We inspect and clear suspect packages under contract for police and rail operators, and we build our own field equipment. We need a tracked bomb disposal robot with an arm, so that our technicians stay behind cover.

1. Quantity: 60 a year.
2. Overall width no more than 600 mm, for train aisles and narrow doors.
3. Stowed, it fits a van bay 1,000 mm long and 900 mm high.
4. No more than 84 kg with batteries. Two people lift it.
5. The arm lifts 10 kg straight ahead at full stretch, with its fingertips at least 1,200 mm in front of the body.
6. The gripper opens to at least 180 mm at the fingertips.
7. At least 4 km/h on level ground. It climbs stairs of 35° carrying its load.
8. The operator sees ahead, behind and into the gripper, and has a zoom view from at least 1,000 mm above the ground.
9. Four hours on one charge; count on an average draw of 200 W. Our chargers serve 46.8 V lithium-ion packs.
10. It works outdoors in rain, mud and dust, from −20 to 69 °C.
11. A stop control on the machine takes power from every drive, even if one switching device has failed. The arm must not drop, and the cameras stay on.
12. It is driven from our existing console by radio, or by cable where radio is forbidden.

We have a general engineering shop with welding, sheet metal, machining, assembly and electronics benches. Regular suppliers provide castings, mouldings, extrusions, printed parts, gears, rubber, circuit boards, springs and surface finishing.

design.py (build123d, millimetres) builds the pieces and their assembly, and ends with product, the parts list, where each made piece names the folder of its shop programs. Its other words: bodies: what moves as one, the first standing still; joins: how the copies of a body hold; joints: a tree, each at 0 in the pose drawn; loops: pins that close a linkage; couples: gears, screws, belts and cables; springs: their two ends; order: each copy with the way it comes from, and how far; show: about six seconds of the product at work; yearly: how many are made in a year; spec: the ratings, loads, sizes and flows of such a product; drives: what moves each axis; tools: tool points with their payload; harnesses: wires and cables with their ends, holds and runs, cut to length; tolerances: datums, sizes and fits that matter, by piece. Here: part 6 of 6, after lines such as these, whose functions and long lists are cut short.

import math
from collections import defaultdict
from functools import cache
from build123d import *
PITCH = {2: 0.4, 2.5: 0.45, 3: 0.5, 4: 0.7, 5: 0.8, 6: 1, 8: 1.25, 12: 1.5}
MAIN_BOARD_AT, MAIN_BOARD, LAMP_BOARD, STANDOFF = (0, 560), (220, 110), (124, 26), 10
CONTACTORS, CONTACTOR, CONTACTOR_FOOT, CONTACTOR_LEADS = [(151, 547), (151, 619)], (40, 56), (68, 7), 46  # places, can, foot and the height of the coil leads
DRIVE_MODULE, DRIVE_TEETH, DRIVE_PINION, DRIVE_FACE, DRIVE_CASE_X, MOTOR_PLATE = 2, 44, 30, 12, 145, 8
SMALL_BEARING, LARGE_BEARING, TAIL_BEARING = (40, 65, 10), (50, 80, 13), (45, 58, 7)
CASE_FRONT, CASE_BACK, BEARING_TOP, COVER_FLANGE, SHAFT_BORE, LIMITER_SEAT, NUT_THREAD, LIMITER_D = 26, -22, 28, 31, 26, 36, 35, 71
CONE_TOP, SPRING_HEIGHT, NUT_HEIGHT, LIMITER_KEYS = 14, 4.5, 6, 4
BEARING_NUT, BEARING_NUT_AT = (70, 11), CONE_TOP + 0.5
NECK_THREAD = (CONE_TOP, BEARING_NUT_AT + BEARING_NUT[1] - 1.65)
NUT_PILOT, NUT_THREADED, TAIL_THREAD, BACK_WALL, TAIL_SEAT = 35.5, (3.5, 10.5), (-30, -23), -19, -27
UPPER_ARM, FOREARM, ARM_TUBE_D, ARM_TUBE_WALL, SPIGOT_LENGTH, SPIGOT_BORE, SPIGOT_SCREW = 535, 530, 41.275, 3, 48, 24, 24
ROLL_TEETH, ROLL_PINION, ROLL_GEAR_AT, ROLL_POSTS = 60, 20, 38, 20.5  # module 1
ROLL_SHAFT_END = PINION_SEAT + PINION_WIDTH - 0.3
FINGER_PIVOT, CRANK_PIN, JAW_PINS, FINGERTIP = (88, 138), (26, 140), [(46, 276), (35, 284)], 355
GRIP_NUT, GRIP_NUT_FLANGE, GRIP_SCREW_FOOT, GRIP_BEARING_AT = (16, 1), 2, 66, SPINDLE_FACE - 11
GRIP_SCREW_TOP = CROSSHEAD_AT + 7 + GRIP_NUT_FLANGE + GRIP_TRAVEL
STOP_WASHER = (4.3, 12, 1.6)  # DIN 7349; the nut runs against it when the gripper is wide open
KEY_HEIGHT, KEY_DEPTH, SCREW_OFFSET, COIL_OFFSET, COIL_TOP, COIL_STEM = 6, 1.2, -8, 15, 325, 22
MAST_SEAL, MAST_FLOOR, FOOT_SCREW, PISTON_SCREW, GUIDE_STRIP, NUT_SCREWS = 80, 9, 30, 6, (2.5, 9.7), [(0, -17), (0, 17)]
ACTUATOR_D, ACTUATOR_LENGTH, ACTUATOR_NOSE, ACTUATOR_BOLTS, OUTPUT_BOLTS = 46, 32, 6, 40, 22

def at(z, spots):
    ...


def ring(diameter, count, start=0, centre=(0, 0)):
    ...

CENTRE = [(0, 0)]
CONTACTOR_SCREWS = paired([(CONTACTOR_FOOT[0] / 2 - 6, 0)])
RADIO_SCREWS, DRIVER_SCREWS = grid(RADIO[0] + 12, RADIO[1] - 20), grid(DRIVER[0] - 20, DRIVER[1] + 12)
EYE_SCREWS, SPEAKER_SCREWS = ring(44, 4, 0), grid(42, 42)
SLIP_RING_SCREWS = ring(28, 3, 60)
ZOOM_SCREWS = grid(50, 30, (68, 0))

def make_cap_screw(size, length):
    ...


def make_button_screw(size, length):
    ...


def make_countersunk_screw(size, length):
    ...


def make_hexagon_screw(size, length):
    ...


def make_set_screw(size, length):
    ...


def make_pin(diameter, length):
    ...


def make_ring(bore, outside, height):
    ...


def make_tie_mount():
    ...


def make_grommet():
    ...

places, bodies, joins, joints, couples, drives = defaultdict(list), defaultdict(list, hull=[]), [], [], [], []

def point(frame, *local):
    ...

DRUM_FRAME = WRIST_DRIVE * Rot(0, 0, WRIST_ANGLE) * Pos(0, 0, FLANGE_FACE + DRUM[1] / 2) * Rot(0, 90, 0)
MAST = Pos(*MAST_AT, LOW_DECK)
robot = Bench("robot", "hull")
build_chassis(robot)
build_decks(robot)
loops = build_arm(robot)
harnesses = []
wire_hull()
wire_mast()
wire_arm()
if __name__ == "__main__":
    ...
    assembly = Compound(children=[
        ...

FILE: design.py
        *[place * make_ring(*STOP_WASHER) for place in places["Stop washer"]],  # Stop washer
        *[place * make_pin(6, 18) for place in places["Dowel 6x18"]],  # Dowel 6x18
        *[place * make_pin(8, 32) for place in places["Dowel 8x32"]],  # Dowel 8x32
        *[place * make_ring(21.6, 28, 4) for place in places["Slip ring bush"]],  # Slip ring bush
        *[place * make_grommet() for place in places["Grommet"]],  # Grommet
        *[place * make_tie_mount() for place in places["Tie mount"]],  # Tie mount
        *[place * make_ring(5, SPIGOT_BORE, 10) for place in places["Cable bush 5"]],  # Cable bush 5
        *[place * make_ring(6, SPIGOT_BORE, 10) for place in places["Cable bush 6"]],  # Cable bush 6
        *[place * make_button_screw(3, 6) for place in places["Button screw M3x6"]],  # Button screw M3x6
        *[place * make_button_screw(3, 8) for place in places["Button screw M3x8"]],  # Button screw M3x8
        *[place * make_button_screw(3, 10) for place in places["Button screw M3x10"]],  # Button screw M3x10
        *[place * make_button_screw(4, 10) for place in places["Button screw M4x10, thread lock"]],  # Button screw M4x10, thread lock
        *[place * make_button_screw(4, 12) for place in places["Button screw M4x12"]],  # Button screw M4x12
        *[place * make_button_screw(5, 8) for place in places["Button screw M5x8, thread lock"]],  # Button screw M5x8, thread lock
        *[place * make_button_screw(5, 12) for place in places["Button screw M5x12"]],  # Button screw M5x12
        *[place * make_button_screw(5, 16) for place in places["Button screw M5x16"]],  # Button screw M5x16
        *[place * make_button_screw(5, 50) for place in places["Button screw M5x50"]],  # Button screw M5x50
        *[place * make_button_screw(6, 12) for place in places["Button screw M6x12"]],  # Button screw M6x12
        *[place * make_button_screw(8, 45) for place in places["Button screw M8x45, thread lock"]],  # Button screw M8x45, thread lock
        *[place * make_button_screw(8, 50) for place in places["Button screw M8x50, thread lock"]],  # Button screw M8x50, thread lock
        *[place * make_cap_screw(2, 8) for place in places["Cap screw M2x8"]],  # Cap screw M2x8
        *[place * make_cap_screw(2.5, 6) for place in places["Cap screw M2.5x6"]],  # Cap screw M2.5x6
        *[place * make_cap_screw(3, 10) for place in places["Cap screw M3x10"]],  # Cap screw M3x10
        *[place * make_cap_screw(3, 12) for place in places["Cap screw M3x12"]],  # Cap screw M3x12
        *[place * make_cap_screw(3, 16) for place in places["Cap screw M3x16"]],  # Cap screw M3x16
        *[place * make_cap_screw(3, 25) for place in places["Cap screw M3x25"]],  # Cap screw M3x25
        *[place * make_cap_screw(3, 45) for place in places["Cap screw M3x45"]],  # Cap screw M3x45
        *[place * make_cap_screw(4, 12) for place in places["Cap screw M4x12"]],  # Cap screw M4x12
        *[place * make_cap_screw(4, 55) for place in places["Cap screw M4x55"]],  # Cap screw M4x55
        *[place * make_cap_screw(5, 12) for place in places["Cap screw M5x12"]],  # Cap screw M5x12
        *[place * make_cap_screw(5, 16) for place in places["Cap screw M5x16"]],  # Cap screw M5x16
        *[place * make_cap_screw(5, 20) for place in places["Cap screw M5x20"]],  # Cap screw M5x20
        *[place * make_cap_screw(6, 16) for place in places["Cap screw M6x16, thread lock"]],  # Cap screw M6x16, thread lock
        *[place * make_cap_screw(6, 20) for place in places["Cap screw M6x20"]],  # Cap screw M6x20
        *[place * make_cap_screw(6, 25) for place in places["Cap screw M6x25"]],  # Cap screw M6x25
        *[place * make_cap_screw(6, 60) for place in places["Cap screw M6x60, thread lock"]],  # Cap screw M6x60, thread lock
        *[place * make_cap_screw(8, 20) for place in places["Cap screw M8x20, thread lock"]],  # Cap screw M8x20, thread lock
        *[place * make_cap_screw(8, 25) for place in places["Cap screw M8x25"]],  # Cap screw M8x25
        *[place * make_countersunk_screw(3, 8) for place in places["Countersunk screw M3x8"]],  # Countersunk screw M3x8
        *[place * make_countersunk_screw(3, 10) for place in places["Countersunk screw M3x10, thread lock"]],  # Countersunk screw M3x10, thread lock
        *[place * make_countersunk_screw(3, 12) for place in places["Countersunk screw M3x12, thread lock"]],  # Countersunk screw M3x12, thread lock
        *[place * make_countersunk_screw(3, 16) for place in places["Countersunk screw M3x16"]],  # Countersunk screw M3x16
        *[place * make_countersunk_screw(5, 16) for place in places["Countersunk screw M5x16"]],  # Countersunk screw M5x16
        *[place * make_countersunk_screw(5, 20) for place in places["Countersunk screw M5x20"]],  # Countersunk screw M5x20
        *[place * make_countersunk_screw(5, 25) for place in places["Countersunk screw M5x25"]],  # Countersunk screw M5x25
        *[place * make_countersunk_screw(6, 12) for place in places["Countersunk screw M6x12, thread lock"]],  # Countersunk screw M6x12, thread lock
        *[place * make_countersunk_screw(6, 20) for place in places["Countersunk screw M6x20, thread lock"]],  # Countersunk screw M6x20, thread lock
        *[place * make_countersunk_screw(6, 25) for place in places["Countersunk screw M6x25"]],  # Countersunk screw M6x25
        *[place * make_hexagon_screw(6, 35) for place in places["Hexagon screw M6x35"]],  # Hexagon screw M6x35
        *[place * make_hexagon_screw(8, 70) for place in places["Hexagon screw M8x70"]],  # Hexagon screw M8x70
        *[place * make_set_screw(5, 5) for place in places["Set screw M5x5"]],  # Set screw M5x5
        *[place * make_set_screw(6, 8) for place in places["Set screw M6x8"]],  # Set screw M6x8
        *[place * make_set_screw(6, 16) for place in places["Set screw M6x16, thread lock"]],  # Set screw M6x16, thread lock
    ])

ALUMINIUM, STRONG_ALUMINIUM, SOFT_ALUMINIUM, ALLOY_STEEL, STAINLESS = "aluminium 6061-T6", "aluminium 7075-T6", "aluminium 5052-H32", "alloy steel 42CrMo4", "stainless steel 304"
BLUE, BLACK, BRIGHT = "#16409c paint", "black anodised", "aluminium"


def thread(male, size, pitch, start, end, spot=(0, 0)):
    return [{"male": male, "d": size, "pitch": pitch, "from": [*spot, start], "to": [*spot, end]}]


def tapped(size, points, depth):
    return [thread(False, size, PITCH[size], z, z - depth, (x, y))[0] for x, y, z in points]


def made(folder, material, finish, threads=None):
    return {"folder": folder, "material": material, "finish": finish, **({"threads": threads} if threads else {})}


def bought(name, material, finish, grams, threads=None):
    return {"bought": name, "material": material, "finish": finish, "grams": grams, **({"threads": threads} if threads else {})}


PANEL_THREAD = thread(True, 16, 1, -1, -11)

product = {
    "name": "Tracked bomb disposal robot with flippers, arm and gripper",
    "yearly": 60,
    # Screws are of grade 10.9 or 12.9 with a black zinc flake coat, here called blackened
    # Those named with thread lock come with a locking and sealing coat; the others get a drop where they go into metal.
    "pieces": {
        "Floor": made("floor", SOFT_ALUMINIUM, BLUE),
        "Flipper case": made("flipper_case", ALUMINIUM, BRIGHT),
        "Small bearing cover": made("small_bearing_cover", ALUMINIUM, BLACK),
        "Flanged shaft": made("flanged_shaft", STRONG_ALUMINIUM, BLACK, thread(True, NUT_THREAD, 1.5, *TAIL_THREAD)),
        "Heavy limiter cone": made("heavy_limiter_cone", ALLOY_STEEL, "blackened steel"),
        "Limiter nut": made("limiter_nut", ALLOY_STEEL, "blackened steel", thread(False, NUT_THREAD, 1.5, *NUT_THREADED)),
        "Worm cap": made("worm_cap", ALUMINIUM, BLACK),
        "Large motor adapter": made("large_motor_adapter", ALUMINIUM, BLACK),
        "Flipper case back": made("flipper_case_back", ALUMINIUM, BRIGHT),
        "Joint board": made("joint_board", "FR4", "green plastic"),
        "Flipper coupler": made("flipper_coupler", STRONG_ALUMINIUM, BLACK),
        "Cross shaft": made("cross_shaft", ALLOY_STEEL, "nickel"),
        "Battery tray": made("battery_tray", "acetal (POM)", "white plastic"),
        "Main board": made("main_board", "FR4", "green plastic"),
        "Left side plate": made("left_side_plate", ALUMINIUM, BLUE),
        "Drive case": made("drive_case", ALUMINIUM, BRIGHT),
        "Axle spacer": made("axle_spacer", STRONG_ALUMINIUM, BRIGHT),
        "Drive axle": made("drive_axle", STRONG_ALUMINIUM, BLACK, thread(True, NUT_THREAD, 1.5, DRIVE_CASE_X - 6, DRIVE_CASE_X)),
        "Axle gear": made("axle_gear", "case-hardening steel 16MnCr5", "steel"),
        "Motor plate": made("motor_plate", ALUMINIUM, BRIGHT),
        "Drive pinion": made("drive_pinion", "case-hardening steel 16MnCr5", "steel"),
        "End washer": made("end_washer", STRONG_ALUMINIUM, BLACK),
        "Idler fork": made("idler_fork", STRONG_ALUMINIUM, BLACK),
        "Idler": made("idler", ALUMINIUM, BLACK),
        "Roller axle": made("roller_axle", ALLOY_STEEL, "nickel"),
        "Fork bracket": made("fork_bracket", ALUMINIUM, BLACK),
        "Fork keeper": made("fork_keeper", STAINLESS, "stainless steel"),
        "Roller hanger": made("roller_hanger", STRONG_ALUMINIUM, BLACK),
        "Roller": made("roller", ALUMINIUM, BLACK),
        "Right side plate": made("right_side_plate", ALUMINIUM, BLUE),
        "Bulkhead": made("bulkhead", ALUMINIUM, BRIGHT),
        "Deck beam": made("deck_beam", ALUMINIUM, BRIGHT),
        "Rear plate": made("rear_plate", ALUMINIUM, BLUE),
        "Camera bezel": made("camera_bezel", ALUMINIUM, BLACK),
        "Lifting eye": made("lifting_eye", ALUMINIUM, BLUE),
        "Nose panel": made("nose_panel", ALUMINIUM, BLUE),
        "Lamp window": made("lamp_window", "PC", "clear"),
        "Lamp bezel": made("lamp_bezel", ALUMINIUM, BLACK),
        "Lamp board": made("lamp_board", "FR4", "green plastic"),
        "Nose frame": made("nose_frame", ALUMINIUM, BLUE),
        "Track wheel": made("track_wheel", ALUMINIUM, BLACK),
        "Flipper wheel": made("flipper_wheel", ALUMINIUM, BLACK),
        "Tip slide": made("tip_slide", STRONG_ALUMINIUM, BLACK),
        "Tip axle": made("tip_axle", STAINLESS, "stainless steel"),
        "Tip wheel": made("tip_wheel", ALUMINIUM, BLACK),
        "Flipper frame": made("flipper_frame", ALUMINIUM, BLACK),
        "Wear rail": made("wear_rail", "acetal (POM)", "black plastic"),
        "Flipper hub plate": made("flipper_hub_plate", STRONG_ALUMINIUM, BLACK),
        "Turret case": made("turret_case", ALUMINIUM, BLACK),
        "Large bearing cover": made("large_bearing_cover", ALUMINIUM, BLACK),
        "Neck shaft": made("neck_shaft", STRONG_ALUMINIUM, BLACK, thread(True, NUT_THREAD, 1.5, *TAIL_THREAD) + thread(True, LARGE_BEARING[0], 1.5, *NECK_THREAD)),
        "Light limiter cone": made("light_limiter_cone", ALLOY_STEEL, "blackened steel"),
        "Small motor adapter": made("small_motor_adapter", ALUMINIUM, BLACK),
        "Turret base": made("turret_base", ALUMINIUM, BLACK),
        "Turret motor tube": made("turret_motor_tube", ALUMINIUM, BLACK),
        "Motor tube band": made("motor_tube_band", ALUMINIUM, BLACK),
        "Turret tube cap": made("turret_tube_cap", ALUMINIUM, BLACK),
        "Front deck": made("front_deck", ALUMINIUM, BLUE),
        "Cable duct": made("cable_duct", "PA12", "#1d1e21 plastic"),
        "Slip ring bridge": made("slip_ring_bridge", ALUMINIUM, BRIGHT),
        "Deck pod": made("deck_pod", ALUMINIUM, BLUE),
        "Pod cover": made("pod_cover", ALUMINIUM, BLUE),
        "Handle": made("handle", ALUMINIUM, BLACK),
        "Rear deck": made("rear_deck", SOFT_ALUMINIUM, BLUE),
        "Mast foot": made("mast_foot", ALUMINIUM, BLACK),
        "Mast motor gasket": made("mast_motor_gasket", "rubber EPDM", "black rubber"),
        "Lower mast piston": made("lower_mast_piston", "acetal (POM)", "white plastic"),
        "Middle mast tube": made("middle_mast_tube", ALUMINIUM, BLACK),
        "Outer mast tube": made("outer_mast_tube", ALUMINIUM, BLACK),
        "Lower mast collar": made("lower_mast_collar", ALUMINIUM, BLACK),
        "Upper mast piston": made("upper_mast_piston", "acetal (POM)", "white plastic"),
        "Inner mast tube": made("inner_mast_tube", ALUMINIUM, BLACK),
        "Upper mast collar": made("upper_mast_collar", ALUMINIUM, BLACK),
        "Coil anchor": made("coil_anchor", ALUMINIUM, BRIGHT),
        "Pan base": made("pan_base", ALUMINIUM, BLACK),
        "Head bracket": made("head_bracket", ALUMINIUM, BLACK),
        "Zoom housing": made("zoom_housing", ALUMINIUM, BLACK),
        "Zoom bezel": made("zoom_bezel", ALUMINIUM, BLACK),
        "Zoom cover": made("zoom_cover", ALUMINIUM, BLACK),
        "Head hood": made("head_hood", "PA12", "#1d1e21 plastic"),
        "Battery lid": made("battery_lid", ALUMINIUM, BLUE),
        "Battery pad": made("battery_pad", "foam", "dark grey foam"),
        "Lid gasket": made("lid_gasket", "foam", "dark grey foam"),
        "Shoulder case": made("shoulder_case", ALUMINIUM, BLACK),
        "Shoulder bracket": made("shoulder_bracket", ALUMINIUM, BLACK),
        "Loom bridge": made("loom_bridge", "PA12", "#1d1e21 plastic"),
        "Shoulder motor tube": made("shoulder_motor_tube", ALUMINIUM, BLACK),
        "Shoulder tube cap": made("shoulder_tube_cap", ALUMINIUM, BLACK),
        "Arm worm case": made("arm_worm_case", ALUMINIUM, BLACK),
        "Joint head": made("joint_head", ALUMINIUM, BLACK),
        "Arm motor tube": made("arm_motor_tube", ALUMINIUM, BLACK),
        "Arm tube": made("arm_tube", ALUMINIUM, BLACK),
        "Tail bracket": made("tail_bracket", "PA12", "#1d1e21 plastic"),
        "Tail cap": made("tail_cap", "PA12", "#1d1e21 plastic"),
        "Shoulder hub": made("shoulder_hub", ALUMINIUM, BLACK),
        "Wrist board": made("wrist_board", "FR4", "green plastic"),
        "Camera bracket": made("camera_bracket", ALUMINIUM, BLACK),
        "Forearm sleeve": made("forearm_sleeve", ALUMINIUM, BLACK),
        "Forearm root": made("forearm_root", ALUMINIUM, BLACK),
        "Drum": made("drum", ALUMINIUM, BLACK),
        "Drum panel": made("drum_panel", ALUMINIUM, BLACK),
        "Drum front cap": made("drum_front_cap", ALUMINIUM, BLACK),
        "Roll spindle": made("roll_spindle", STRONG_ALUMINIUM, BLACK, thread(True, NUT_THREAD, 1.5, 30, ROLL_GEAR_AT - 2)),
        "Roll gear": made("roll_gear", "case-hardening steel 16MnCr5", "steel"),
        "Slip ring sleeve": made("slip_ring_sleeve", ALUMINIUM, BRIGHT),
        "Roll motor plate": made("roll_motor_plate", ALUMINIUM, BRIGHT),
        "Roll pinion": made("roll_pinion", "case-hardening steel 16MnCr5", "steel"),
        "Palm block": made("palm_block", ALUMINIUM, BLACK),
        "Crosshead": made("crosshead", "phosphor bronze", "bronze", thread(False, *GRIP_NUT, 7, -7)),
        "Finger": made("finger", STRONG_ALUMINIUM, BLACK),
        "Jaw": made("jaw", STRONG_ALUMINIUM, BLACK),
        "Jaw pad": made("jaw_pad", "rubber EPDM", "black rubber"),
        "Finger link": made("finger_link", STAINLESS, "stainless steel"),
        "Palm plate": made("palm_plate", STRONG_ALUMINIUM, BLACK),
        "Drum rear cap": made("drum_rear_cap", ALUMINIUM, BLACK),
        "Shoulder hood": made("shoulder_hood", "PA12", "#1d1e21 plastic"),
        "Shoulder hub gasket": made("shoulder_hub_gasket", "rubber EPDM", "black rubber"),
        "Shoulder hub cover": made("shoulder_hub_cover", ALUMINIUM, BLACK),
        "Joint head gasket": made("joint_head_gasket", "rubber EPDM", "black rubber"),
        "Joint head cover": made("joint_head_cover", ALUMINIUM, BLACK),
        "Forearm root gasket": made("forearm_root_gasket", "rubber EPDM", "black rubber"),
        "Forearm root cover": made("forearm_root_cover", ALUMINIUM, BLACK),
        "Small joint seal": bought("rotary shaft seal 50 x 58 x 4, with dust lip, NBR", "rubber NBR", "black rubber", 4),
        "Small bearing shim": bought("laminated shim 58 x 65, peeled to set the preload", "stainless steel", "steel", 2.6),
        "Small crossed roller bearing outer ring": bought("crossed roller bearing 40 x 65 x 10, split outer ring, 10.6 kN", "bearing steel", "ground steel", 93),
        "Small crossed roller bearing inner ring": bought("crossed roller bearing 40 x 65 x 10, split outer ring, 10.6 kN", "bearing steel", "ground steel", 67),
        "Small support ring": bought("spacer ring 40 x 48 x 4", "spring steel", "steel", 17),
        "Key 6x25": bought("parallel key DIN 6885 A 6 x 6 x 25", "steel C45", "steel", 6.6),
        "Light worm": bought("worm shaft, module 2, single start, pitch diameter 28, case hardened, flanks ground, ends machined to order", "case-hardening steel 16MnCr5", "ground steel", 275),
        "Heavy worm": bought("worm shaft, module 2.5, single start, pitch diameter 28, case hardened, flanks ground, ends machined to order", "case-hardening steel 16MnCr5", "ground steel", 315),
        "Arm worm wheel": bought("throated worm wheel, module 2, 36 teeth, 20 wide, centrifugally cast CuAl10Fe5Ni5, bored to order", "bronze", "bronze", 295),
        "Flipper worm wheel": bought("throated worm wheel, module 2.5, 34 teeth, 20 wide, centrifugally cast CuAl10Fe5Ni5, bored to order", "bronze", "bronze", 400),
        "Shoulder worm wheel": bought("throated worm wheel, module 2.5, 41 teeth, 20 wide, centrifugally cast CuAl10Fe5Ni5, bored to order", "bronze", "bronze", 790),
        "Disc spring": bought("disc spring DIN 2093 A 71, 71 x 36 x 4, free height 5.6, 19 kN at 4.5", "spring steel", "blackened steel", 92),
        "Lock nut": bought("thin self-locking slotted nut M35x1.5", "steel", "zinc steel", 42, thread(False, NUT_THREAD, 1.5, 0, NUT_HEIGHT)),
        "Encoder ring magnet": bought("diametric ring magnet 28 x 33 x 10, N45SH", "NdFeB", "nickel", 18),
        "Worm bearing outer ring": bought("taper roller bearing 30202, 15 x 35 x 11.75", "bearing steel", "ground steel", 16),
        "Worm bearing inner ring": bought("taper roller bearing 30202, 15 x 35 x 11.75", "bearing steel", "ground steel", 34),
        "Worm shim": bought("laminated shim 28 x 35, peeled to set the preload", "stainless steel", "steel", 1.3),
        "Oldham coupling": bought("steel Oldham coupling 26 x 25, clamp hubs with flatted bores 10, 20 N m, 40 N m peak", "steel", "blackened steel", 80),
        "O-ring": bought("O-ring 32 x 1.5, NBR", "rubber NBR", "black rubber", 0.3),
        "Heavy gearmotor": bought("brushless planetary gear motor 42 mm, 48 V, 200 W, 74:1, 14.8 N m, 100 rpm, with encoder, CAN driver and 0.4 N m spring brake", "steel", "black paint", 1100),
        "Heavy gearmotor shaft": bought("brushless planetary gear motor 42 mm, 48 V, 200 W, 74:1, 14.8 N m, 100 rpm, with encoder, CAN driver and 0.4 N m spring brake", "steel", "steel", 25),
        "Dowel 12x20": {"bought": "ISO2338 12x20"},
        "Bearing 6809 outer ring": bought("sealed ball bearing 6809-2RS, 45 x 58 x 7, 6.1 kN", "bearing steel", "ground steel", 22),
        "Bearing 6809 inner ring": bought("sealed ball bearing 6809-2RS, 45 x 58 x 7, 6.1 kN", "bearing steel", "ground steel", 18),
        "Spacer 3": bought("aluminium spacer 3.2 x 6 x 3", "aluminium", "aluminium", 0.2),
        "Key 8x45": bought("parallel key DIN 6885 A 8 x 7 x 45", "steel C45", "steel", 19),
        "Sealing washer M6": bought("bonded seal M6, 6.7 x 11 x 1, nitrile lip", "stainless steel", "blackened steel", 0.4),
        "Sealing washer M4": bought("bonded seal M4, 4.6 x 9 x 1, nitrile lip", "stainless steel", "blackened steel", 0.3),
        "Radio": bought("mesh radio with video computer, audio amplifier and single-pair network switch (100BASE-T1), 12 V, 18 W", "aluminium", "dark grey paint", 620, tapped(4, at(6, RADIO_SCREWS), 6)),
        "Standoff": bought("hexagon standoff M3 x 10, tapped through", "brass", "nickel", 1.7, thread(False, 3, 0.5, 0, STANDOFF)),
        "Sealing washer M3": bought("bonded seal M3, 3.6 x 7.5 x 1, nitrile lip", "stainless steel", "blackened steel", 0.2),
        "Drive contactor": bought("sealed DC contactor, non-polarised, carries and breaks 100 A at 100 V DC, 1000 A once, with NC mirror contact, coil 36 to 72 V with economiser and suppressor, 1.7 W, -40 to 85 C",
                                  "PBT-GF30", "black plastic", 190, tapped(4, at(CONTACTOR_FOOT[1], CONTACTOR_SCREWS), CONTACTOR_FOOT[1])),
        "Axle seal": bought("rotary shaft seal 50 x 62 x 7, with dust lip, NBR", "rubber NBR", "black rubber", 10),
        "Bearing 6909 outer ring": bought("sealed ball bearing 6909-2RS, 45 x 68 x 12", "bearing steel", "ground steel", 75),
        "Bearing 6909 inner ring": bought("sealed ball bearing 6909-2RS, 45 x 68 x 12", "bearing steel", "ground steel", 55),
        "Cross shaft seal": bought("rotary shaft seal 25.4 x 31.75 x 3.2, with dust lip, NBR", "rubber NBR", "black rubber", 2),
        "Axle bush": bought("flanged sintered bronze bush 25.4 x 31.75 x 30", "sintered bronze", "bronze", 68),
        "Key 6x14": bought("parallel key DIN 6885 A 6 x 6 x 14", "steel C45", "steel", 3.6),
        "Track gearmotor": bought("brushless right-angle planetary gear motor, frame 80, 48 V, 400 W, 16:1, 18.5 N m, 190 rpm, with encoder and 2 N m spring brake", "steel", "black paint", 3600, tapped(6, at(0, ring(80, 4, 45)), 14)),
        "Track gearmotor shaft": bought("brushless right-angle planetary gear motor, frame 80, 48 V, 400 W, 16:1, 18.5 N m, 190 rpm, with encoder and 2 N m spring brake", "steel", "steel", 170, tapped(6, at(28.8, CENTRE), 16.8)),
        "Track driver": bought("brushless servo driver 48 V, 15 A, 30 A peak, CAN, with brake output", "aluminium", "aluminium", 280),
        "Hardened dowel 10x50": bought("hardened dowel pin 10 m6 x 50, stainless C1, ISO 8734", "stainless steel 420", "ground steel", 30),
        "Hardened dowel 6x20": bought("hardened dowel pin 6 m6 x 20, stainless C1, ISO 8734", "stainless steel 420", "ground steel", 4.4),
        "Hardened dowel 5x12": bought("hardened dowel pin 5 m6 x 12, stainless C1, ISO 8734", "stainless steel 420", "ground steel", 1.8),
        "Hardened dowel 4x12": bought("hardened dowel pin 4 m6 x 12, stainless C1, ISO 8734", "stainless steel 420", "ground steel", 1.2),
        "Bearing 6001 outer ring": bought("sealed stainless ball bearing 6001-2RS, 12 x 28 x 8", "bearing steel", "ground steel", 14),
        "Bearing 6001 inner ring": bought("sealed stainless ball bearing 6001-2RS, 12 x 28 x 8", "bearing steel", "ground steel", 8),
        "Axle washer": bought("stainless washer 8.4 x 16 x 3", "stainless steel", "stainless steel", 3.4),
        "Nut M8": {"bought": "ISO4032 M8"},
        "Camera window": bought("glass disc 30.6 x 2", "glass", "clear", 3.7),
        "Driving camera": bought("wide-angle network camera, 100BASE-T1, 12 V, 1.5 W", "aluminium", "black plastic", 45, tapped(3, at(0, EYE_SCREWS), 9)),
        "Tether socket": bought("sealed panel socket 16 mm with cap", "brass", "nickel", 25, PANEL_THREAD),
        "Panel nut": bought("panel nut M16x1", "brass", "nickel", 4, thread(False, 16, 1, 0, 4)),
        "Vent": bought("membrane pressure vent M16, IP68", "PA6", "black plastic", 6, PANEL_THREAD),
        "Loudspeaker": bought("waterproof loudspeaker 50 mm, 8 ohm, 2 W", "ABS", "black plastic", 45, tapped(3, at(0, SPEAKER_SCREWS), 6)),
        "Microphone": bought("waterproof panel microphone 16 mm", "aluminium", "dark grey paint", 8, PANEL_THREAD),
        "Spacer 4": bought("aluminium spacer 3.2 x 6 x 4", "aluminium", "aluminium", 0.2),
        "Deck seal": bought("closed-cell EPDM foam sealing strip 3 x 3, self-adhesive, cut to length", "foam", "black rubber", 5),
        "Main track": bought("endless rubber track belt with aramid cords, 47 wide, 130 teeth of 15 pitch, guide rib and lugs, 2.5 kN working pull", "rubber NR", "black rubber", 1130),
        "Flipper belt": bought("endless rubber track belt with aramid cords, 26 wide, 94 teeth of 15 pitch, guide rib and lugs, 1.4 kN working pull", "rubber NR", "black rubber", 480),
        "Tip shim": bought("shim ring DIN 988 12 x 18 x 1", "stainless steel", "stainless steel", 1.1),
        "Nut M6": {"bought": "ISO4032 M6"},
        "Flipper knob": bought("pull knob 16 mm with M4 stud", "PA6", "red plastic", 4, thread(True, 4, PITCH[4], 0, -6)),
        "Large joint seal": bought("rotary shaft seal 60 x 72 x 7, with dust lip, NBR", "rubber NBR", "black rubber", 12),
        "Large bearing shim": bought("laminated shim 72 x 80, peeled to set the preload", "stainless steel", "steel", 3.7),
        "Large crossed roller bearing outer ring": bought("crossed roller bearing 50 x 80 x 13, split outer ring, 20.9 kN", "bearing steel", "ground steel", 155),
        "Large crossed roller bearing inner ring": bought("crossed roller bearing 50 x 80 x 13, split outer ring, 20.9 kN", "bearing steel", "ground steel", 115),
        "Bearing nut": bought("lock nut DIN 981 KM10, M50x1.5", "steel", "steel", 145, thread(False, LARGE_BEARING[0], 1.5, 0, BEARING_NUT[1])),
        "Tail seal": bought("rotary shaft seal 45 x 58 x 7, NBR", "rubber NBR", "black rubber", 10),
        "Light gearmotor": bought("brushless planetary gear motor 36 mm, 48 V, 60 W, 41:1, 3.7 N m, 110 rpm, with encoder and CAN driver", "steel", "black paint", 480),
        "Light gearmotor shaft": bought("brushless planetary gear motor 36 mm, 48 V, 60 W, 41:1, 3.7 N m, 110 rpm, with encoder and CAN driver", "steel", "steel", 25),
        "Turret O-ring": bought("O-ring 105 x 2, NBR", "rubber NBR", "black rubber", 1.3),
        "Turret slip ring": bought("capsule slip ring 22 mm, 4 x 10 A and 6 x 2 A, with two twisted pairs for 100 Mbit/s", "PA6", "black plastic", 45, tapped(3, at(4, SLIP_RING_SCREWS), 4)),
        "Turret slip ring rotor": bought("capsule slip ring 22 mm, 4 x 10 A and 6 x 2 A, with two twisted pairs for 100 Mbit/s", "PA6", "black plastic", 12),
        "Blind clinch nut": bought("closed self-clinching nut M5, knurled collar", "stainless steel", "stainless steel", 3, thread(False, 5, 0.8, -1.4, 8)),
        "Emergency stop button": bought("emergency stop button 16 mm, 32 mm head, twist release, 2 NC, linked in series, 60 V DC, 2 A, IP67", "PA6", "red plastic", 20, PANEL_THREAD),
        "Main switch": bought("sealed rotary switch 16 mm, 60 V, 3 A", "PA6", "black plastic", 22, PANEL_THREAD),
        "Antenna base": bought("antenna spring base, 50 ohm bulkhead mount", "stainless steel", "stainless steel", 130, PANEL_THREAD + thread(False, 8, 1.25, 108, 94)),
        "Blanking cap": bought("sealed blanking cap for a 16 mm panel hole", "PA6", "black plastic", 8, PANEL_THREAD),
        "Antenna rod": bought("fibreglass rod aerial with M8 stud", "PA6", "black plastic", 60, thread(True, 8, 1.25, 108, 98)),
        "Mast gearmotor": bought("brushless planetary gear motor 32 mm, 48 V, 20 W, 14:1, 0.4 N m, 300 rpm, with sealed output, absolute encoder and CAN driver", "steel", "steel", 260, tapped(3, at(0, ring(24, 4)), 8)),
        "Mast gearmotor shaft": bought("brushless planetary gear motor 32 mm, 48 V, 20 W, 14:1, 0.4 N m, 300 rpm, with sealed output, absolute encoder and CAN driver", "steel", "steel", 6),
        "Mast screw": bought("telescopic lead screw Tr10x2 and Tr16x2, splined together, with clamp hub and nuts", "steel", "steel", 160),
        "Lower mast nut": bought("telescopic lead screw Tr10x2 and Tr16x2, splined together, with clamp hub and nuts", "steel", "bronze", 45),
        "Mast hollow screw": bought("telescopic lead screw Tr10x2 and Tr16x2, splined together, with clamp hub and nuts", "steel", "steel", 190),
        "Lower guide strip": bought("fabric guide ring 70 x 75 x 9.7, split", "phenolic laminate", "dark grey plastic", 7),
        "Lower mast wiper": bought("metal-cased wiper 70 x 78 x 4, NBR", "rubber NBR", "black rubber", 6),
        "Dowel 6x20": {"bought": "ISO2338 6x20"},
        "Upper mast nut": bought("telescopic lead screw Tr10x2 and Tr16x2, splined together, with clamp hub and nuts", "steel", "bronze", 42),

        "Upper guide strip": bought("fabric guide ring 57 x 62 x 9.7, split", "phenolic laminate", "dark grey plastic", 6),
        "Upper mast wiper": bought("metal-cased wiper 57 x 65 x 4, NBR", "rubber NBR", "black rubber", 5),
        "Lower piston O-ring": bought("O-ring 70 x 3, NBR", "rubber NBR", "black rubber", 2),
        "Lower guide tape": bought("PTFE guide tape 4 x 1.5, cut 239 long", "PTFE", "dark grey plastic", 3.1),
        "Upper piston O-ring": bought("O-ring 57 x 3, NBR", "rubber NBR", "black rubber", 1.6),
        "Upper guide tape": bought("PTFE guide tape 4 x 1.5, cut 199 long", "PTFE", "dark grey plastic", 2.6),
        "Spiral cable": bought("spring-coiled spiral cable, 4 twisted pairs of 100 ohm, 320 to 1000 mm, with moulded snap-in ends and a straight tail", "TPU", "black rubber", 60),
        "Spiral cable end": bought("spring-coiled spiral cable, 4 twisted pairs of 100 ohm, 320 to 1000 mm, with moulded snap-in ends and a straight tail", "TPU", "black rubber", 4),
        "Cable end O-ring": bought("O-ring 10 x 1.5, NBR", "rubber NBR", "black rubber", 0.1),
        "Servo actuator": bought("hollow shaft servo actuator 46 mm, 48 V, 100:1, 2.4 N m, with output bearing, absolute encoder and CAN driver", "aluminium", "black paint", 140, tapped(3, at(0, ring(ACTUATOR_BOLTS, 4, 45)), 8)),
        "Servo actuator output": bought("hollow shaft servo actuator 46 mm, 48 V, 100:1, 2.4 N m, with output bearing, absolute encoder and CAN driver", "aluminium", "steel", 45, tapped(3, at(ACTUATOR_NOSE, ring(OUTPUT_BOLTS, 4, 45)), 8)),
        "Output X-ring": bought("X-ring 29.87 x 1.78, NBR, greased", "rubber NBR", "black rubber", 0.3),
        "Small slip ring": bought("capsule slip ring 12.4 mm, 8 x 3 A, with two twisted pairs for 100 Mbit/s", "PA6", "black plastic", 7),
        "Small slip ring rotor": bought("capsule slip ring 12.4 mm, 8 x 3 A, with two twisted pairs for 100 Mbit/s", "PA6", "black plastic", 2),
        "Head grommet": bought("rubber sleeve grommet 11 x 13 x 5", "rubber EPDM", "black rubber", 0.2),
        "Head lamp": bought("sealed LED spot lamp on a hollow stud, 12 V, 3 W", "aluminium", "#1d1e21 paint", 80, PANEL_THREAD),
        "Zoom camera": bought("network camera block, 30x optical zoom, 100BASE-T1, with lamp output, 12 V, 4 W", "aluminium", "black plastic", 230, tapped(3, at(12, ZOOM_SCREWS), 7)),
        "Mast O-ring": bought("O-ring 80 x 2, NBR", "rubber NBR", "black rubber", 1),
        "Sealing washer M5": bought("bonded seal M5, 5.7 x 10 x 1, nitrile lip", "stainless steel", "blackened steel", 0.4),
        "Battery": bought("lithium-ion battery pack 46.8 V, 8.5 Ah, 400 Wh, cells for discharge from -40 to 85 C, with sunk handle, protection circuit, charge limiter for parallel use, thermistor and fuse", "ABS", "dark green plastic", 3000),
        "Wing screw": bought("wing screw DIN 316 M5x25", "stainless steel", "blackened steel", 9, thread(True, 5, 0.8, 0, -25)),
        "Elbow gearmotor": bought("brushless planetary gear motor 36 mm, 48 V, 150 W, 71:1, 11 N m, 100 rpm, with encoder, CAN driver and 0.2 N m spring brake", "steel", "black paint", 770),
        "Elbow gearmotor shaft": bought("brushless planetary gear motor 36 mm, 48 V, 150 W, 71:1, 11 N m, 100 rpm, with encoder, CAN driver and 0.2 N m spring brake", "steel", "steel", 25),
        "Sleeve grommet": bought("rubber sleeve grommet 10 x 12 x 4", "rubber EPDM", "black rubber", 0.2),
        "Aiming camera": bought("sealed network aiming camera, 100BASE-T1, with second port and lamp output, 12 V, 2 W", "aluminium", "#1d1e21 paint", 190),
        "Arm lamp": bought("sealed LED lamp 12 V, 3 W", "aluminium", "#1d1e21 paint", 70),
        "Gripper camera": bought("sealed network camera, 100BASE-T1, 12 V, 1.5 W", "aluminium", "#1d1e21 paint", 95),
        "Key 6x10": bought("parallel key DIN 6885 A 6 x 6 x 10", "steel C45", "steel", 2.6),
        "Gripper gearmotor": bought("brushless planetary gear motor 22 mm, 48 V, 60 W, 53:1, 2.1 N m, 200 rpm, with encoder and CAN driver", "steel", "steel", 190, tapped(2, at(0, ring(17, 3)), 8)),
        "Gripper gearmotor shaft": bought("brushless planetary gear motor 22 mm, 48 V, 60 W, 53:1, 2.1 N m, 200 rpm, with encoder and CAN driver", "steel", "steel", 3),
        "Roll gearmotor": bought("brushless planetary gear motor 28 mm, 48 V, 30 W, 200:1, 4.3 N m, 23 rpm, with absolute encoder, CAN driver and 0.1 N m spring brake", "steel", "steel", 300, tapped(3, at(0, ring(22, 2)), 8)),
        "Roll gearmotor shaft": bought("brushless planetary gear motor 28 mm, 48 V, 30 W, 200:1, 4.3 N m, 23 rpm, with absolute encoder, CAN driver and 0.1 N m spring brake", "steel", "steel", 8, tapped(2.5, at(ROLL_SHAFT_END, CENTRE), 7)),
        "Pinion washer": bought("large washer DIN 9021 M2.5", "stainless steel", "stainless steel", 0.3),
        "Spacer 13": bought("aluminium spacer 3.2 x 6 x 13", "aluminium", "aluminium", 0.7),
        "Gripper screw": bought("lead screw Tr10x2 with collar, machined ends and screw-in bronze nut", "steel", "steel", 53,
                                tapped(4, at(GRIP_SCREW_TOP, CENTRE), 10) + thread(True, 10, 0.75, GRIP_SCREW_FOOT, GRIP_BEARING_AT + 1)),
        "Bearing 3000 outer ring": bought("double row angular contact bearing 3000-2RS, 10 x 26 x 12", "bearing steel", "ground steel", 16),
        "Bearing 3000 inner ring": bought("double row angular contact bearing 3000-2RS, 10 x 26 x 12", "bearing steel", "ground steel", 9),
        "Gripper screw lock nut": bought("lock nut DIN 981 KM0, M10x0.75", "steel", "steel", 4.5, thread(False, 10, 0.75, 0, 4)),
        "Gripper nut": bought("lead screw Tr10x2 with collar, machined ends and screw-in bronze nut", "bronze", "bronze", 18, thread(True, *GRIP_NUT, 0, -14)),
        "Stop washer": bought("heavy washer DIN 7349 M4, 4.3 x 12 x 1.6", "stainless steel", "stainless steel", 1.2),
        "Dowel 6x18": {"bought": "ISO2338 6x18"},
        "Dowel 8x32": {"bought": "ISO2338 8x32"},
        "Slip ring bush": bought("rubber ring 21.6 x 28 x 4", "rubber EPDM", "black rubber", 1.2),
        "Grommet": bought("rubber membrane grommet for a 12 mm hole, 3 mm panel, pierced by its cable", "rubber EPDM", "black rubber", 1),
        "Tie mount": bought("adhesive cable tie mount 12.5 x 12.5", "PA6", "white plastic", 0.4),
        "Cable bush 5": bought("split rubber cable bush 5 x 24 x 10", "rubber EPDM", "black rubber", 5),
        "Cable bush 6": bought("split rubber cable bush 6 x 24 x 10", "rubber EPDM", "black rubber", 5),
        "Button screw M3x6": {"bought": "ISO7380 M3x6", "finish": "blackened steel"},
        "Button screw M3x8": {"bought": "ISO7380 M3x8", "finish": "blackened steel"},
        "Button screw M3x10": {"bought": "ISO7380 M3x10", "finish": "blackened steel"},
        "Button screw M4x10, thread lock": {"bought": "ISO7380 M4x10", "finish": "blackened steel"},
        "Button screw M4x12": {"bought": "ISO7380 M4x12", "finish": "blackened steel"},
        "Button screw M5x8, thread lock": {"bought": "ISO7380 M5x8", "finish": "blackened steel"},
        "Button screw M5x12": {"bought": "ISO7380 M5x12", "finish": "blackened steel"},
        "Button screw M5x16": {"bought": "ISO7380 M5x16", "finish": "blackened steel"},
        "Button screw M5x50": {"bought": "ISO7380 M5x50", "finish": "blackened steel"},
        "Button screw M6x12": {"bought": "ISO7380 M6x12", "finish": "blackened steel"},
        "Button screw M8x45, thread lock": {"bought": "ISO7380 M8x45", "finish": "blackened steel"},
        "Button screw M8x50, thread lock": {"bought": "ISO7380 M8x50", "finish": "blackened steel"},
        "Cap screw M2x8": {"bought": "ISO4762 M2x8", "finish": "blackened steel"},
        "Cap screw M2.5x6": {"bought": "ISO4762 M2.5x6", "finish": "blackened steel"},
        "Cap screw M3x10": {"bought": "ISO4762 M3x10", "finish": "blackened steel"},
        "Cap screw M3x12": {"bought": "ISO4762 M3x12", "finish": "blackened steel"},
        "Cap screw M3x16": {"bought": "ISO4762 M3x16", "finish": "blackened steel"},
        "Cap screw M3x25": {"bought": "ISO4762 M3x25", "finish": "blackened steel"},
        "Cap screw M3x45": {"bought": "ISO4762 M3x45", "finish": "blackened steel"},
        "Cap screw M4x12": {"bought": "ISO4762 M4x12", "finish": "blackened steel"},
        "Cap screw M4x55": {"bought": "ISO4762 M4x55", "finish": "blackened steel"},
        "Cap screw M5x12": {"bought": "ISO4762 M5x12", "finish": "blackened steel"},
        "Cap screw M5x16": {"bought": "ISO4762 M5x16", "finish": "blackened steel"},
        "Cap screw M5x20": {"bought": "ISO4762 M5x20", "finish": "blackened steel"},
        "Cap screw M6x16, thread lock": {"bought": "ISO4762 M6x16", "finish": "blackened steel"},
        "Cap screw M6x20": {"bought": "ISO4762 M6x20", "finish": "blackened steel"},
        "Cap screw M6x25": {"bought": "ISO4762 M6x25", "finish": "blackened steel"},
        "Cap screw M6x60, thread lock": {"bought": "ISO4762 M6x60", "finish": "blackened steel"},
        "Cap screw M8x20, thread lock": {"bought": "ISO4762 M8x20", "finish": "blackened steel"},
        "Cap screw M8x25": {"bought": "ISO4762 M8x25", "finish": "blackened steel"},
        "Countersunk screw M3x8": {"bought": "ISO10642 M3x8", "finish": "blackened steel"},
        "Countersunk screw M3x10, thread lock": {"bought": "ISO10642 M3x10", "finish": "blackened steel"},
        "Countersunk screw M3x12, thread lock": {"bought": "ISO10642 M3x12", "finish": "blackened steel"},
        "Countersunk screw M3x16": {"bought": "ISO10642 M3x16", "finish": "blackened steel"},
        "Countersunk screw M5x16": {"bought": "ISO10642 M5x16", "finish": "blackened steel"},
        "Countersunk screw M5x20": {"bought": "ISO10642 M5x20", "finish": "blackened steel"},
        "Countersunk screw M5x25": {"bought": "ISO10642 M5x25", "finish": "blackened steel"},
        "Countersunk screw M6x12, thread lock": {"bought": "ISO10642 M6x12", "finish": "blackened steel"},
        "Countersunk screw M6x20, thread lock": {"bought": "ISO10642 M6x20", "finish": "blackened steel"},
        "Countersunk screw M6x25": {"bought": "ISO10642 M6x25", "finish": "blackened steel"},
        "Hexagon screw M6x35": {"bought": "ISO4017 M6x35", "finish": "blackened steel"},
        "Hexagon screw M8x70": {"bought": "ISO4017 M8x70", "finish": "blackened steel"},
        "Set screw M5x5": {"bought": "ISO4026 M5x5", "finish": "blackened steel"},
        "Set screw M6x8": {"bought": "ISO4026 M6x8", "finish": "blackened steel"},
        "Set screw M6x16, thread lock": {"bought": "ISO4026 M6x16", "finish": "blackened steel"},
    },
    "bodies": bodies,
    # Seals, bushes and grommets are drawn as fitted, without the oversize that presses them home
    # Pressed pins that stand in the wet are staked at their ends; the marks are left off
    # Machined housing faces, the nose panel, pods, bezels, hoods, servo actuators, motor tubes and tail brackets are bedded in non-setting sealant
    "joins": joins,
    "joints": joints,
    "couples": couples,
    "loops": loops,
    # Ratings are the gearmotor's torque times the ratio, at 0.42 to 0.47 efficiency for a worm and 0.32 for a lead screw.
    "drives": drives,
    # At full stretch forward, the payload is carried with the flippers swung to the front.
    "tools": [{"on": "Jaw pad-1", "at": point(DRUM_FRAME, 0, 0, FINGERTIP - 20), "payload_kg": 10}],
    # The spiral cable stretches like a spring, but carries only current and data
    "springs": [{"copy": "Spiral cable-1", "from": ["hull", point(MAST, COIL_OFFSET, 0, MAST_FLOOR + 9)], "to": ["mast top", point(MAST, COIL_OFFSET, 0, COIL_TOP - 9)]}],
    "harnesses": harnesses,
    "order": robot.steps,
    "show": [
        {"move": {"flippers": 186, "mast lift": 200, "camera tilt": -25, "left track": 360, "right track": 360}, "seconds": 1.6},
        {"move": {"turret": 10, "shoulder": -78, "elbow": -62, "wrist pitch": 35, "wrist roll": 90, "grip": 29, "camera pan": 15}, "seconds": 1.8},
        {"move": {"grip": 8}, "seconds": 0.6},
        {"move": {"turret": -60, "shoulder": -40, "elbow": -50, "wrist pitch": 10, "camera pan": -35, "camera tilt": -10}, "seconds": 1.4},
        {"move": {"turret": 0, "shoulder": 0, "elbow": 0, "wrist pitch": 0, "wrist roll": 0, "grip": 0, "flippers": 0, "mast lift": 0, "camera pan": 0, "camera tilt": 0}, "seconds": 1.6},
    ],
    "tolerances": {"together": [["Finger", "Jaw"]]},
    "spec": {"size": [600, None, None], "grams": 84000, "volts": 46.8, "watts": 200, "run_hours": 4, "use": "outdoor", "celsius": [-20, 69]},
}
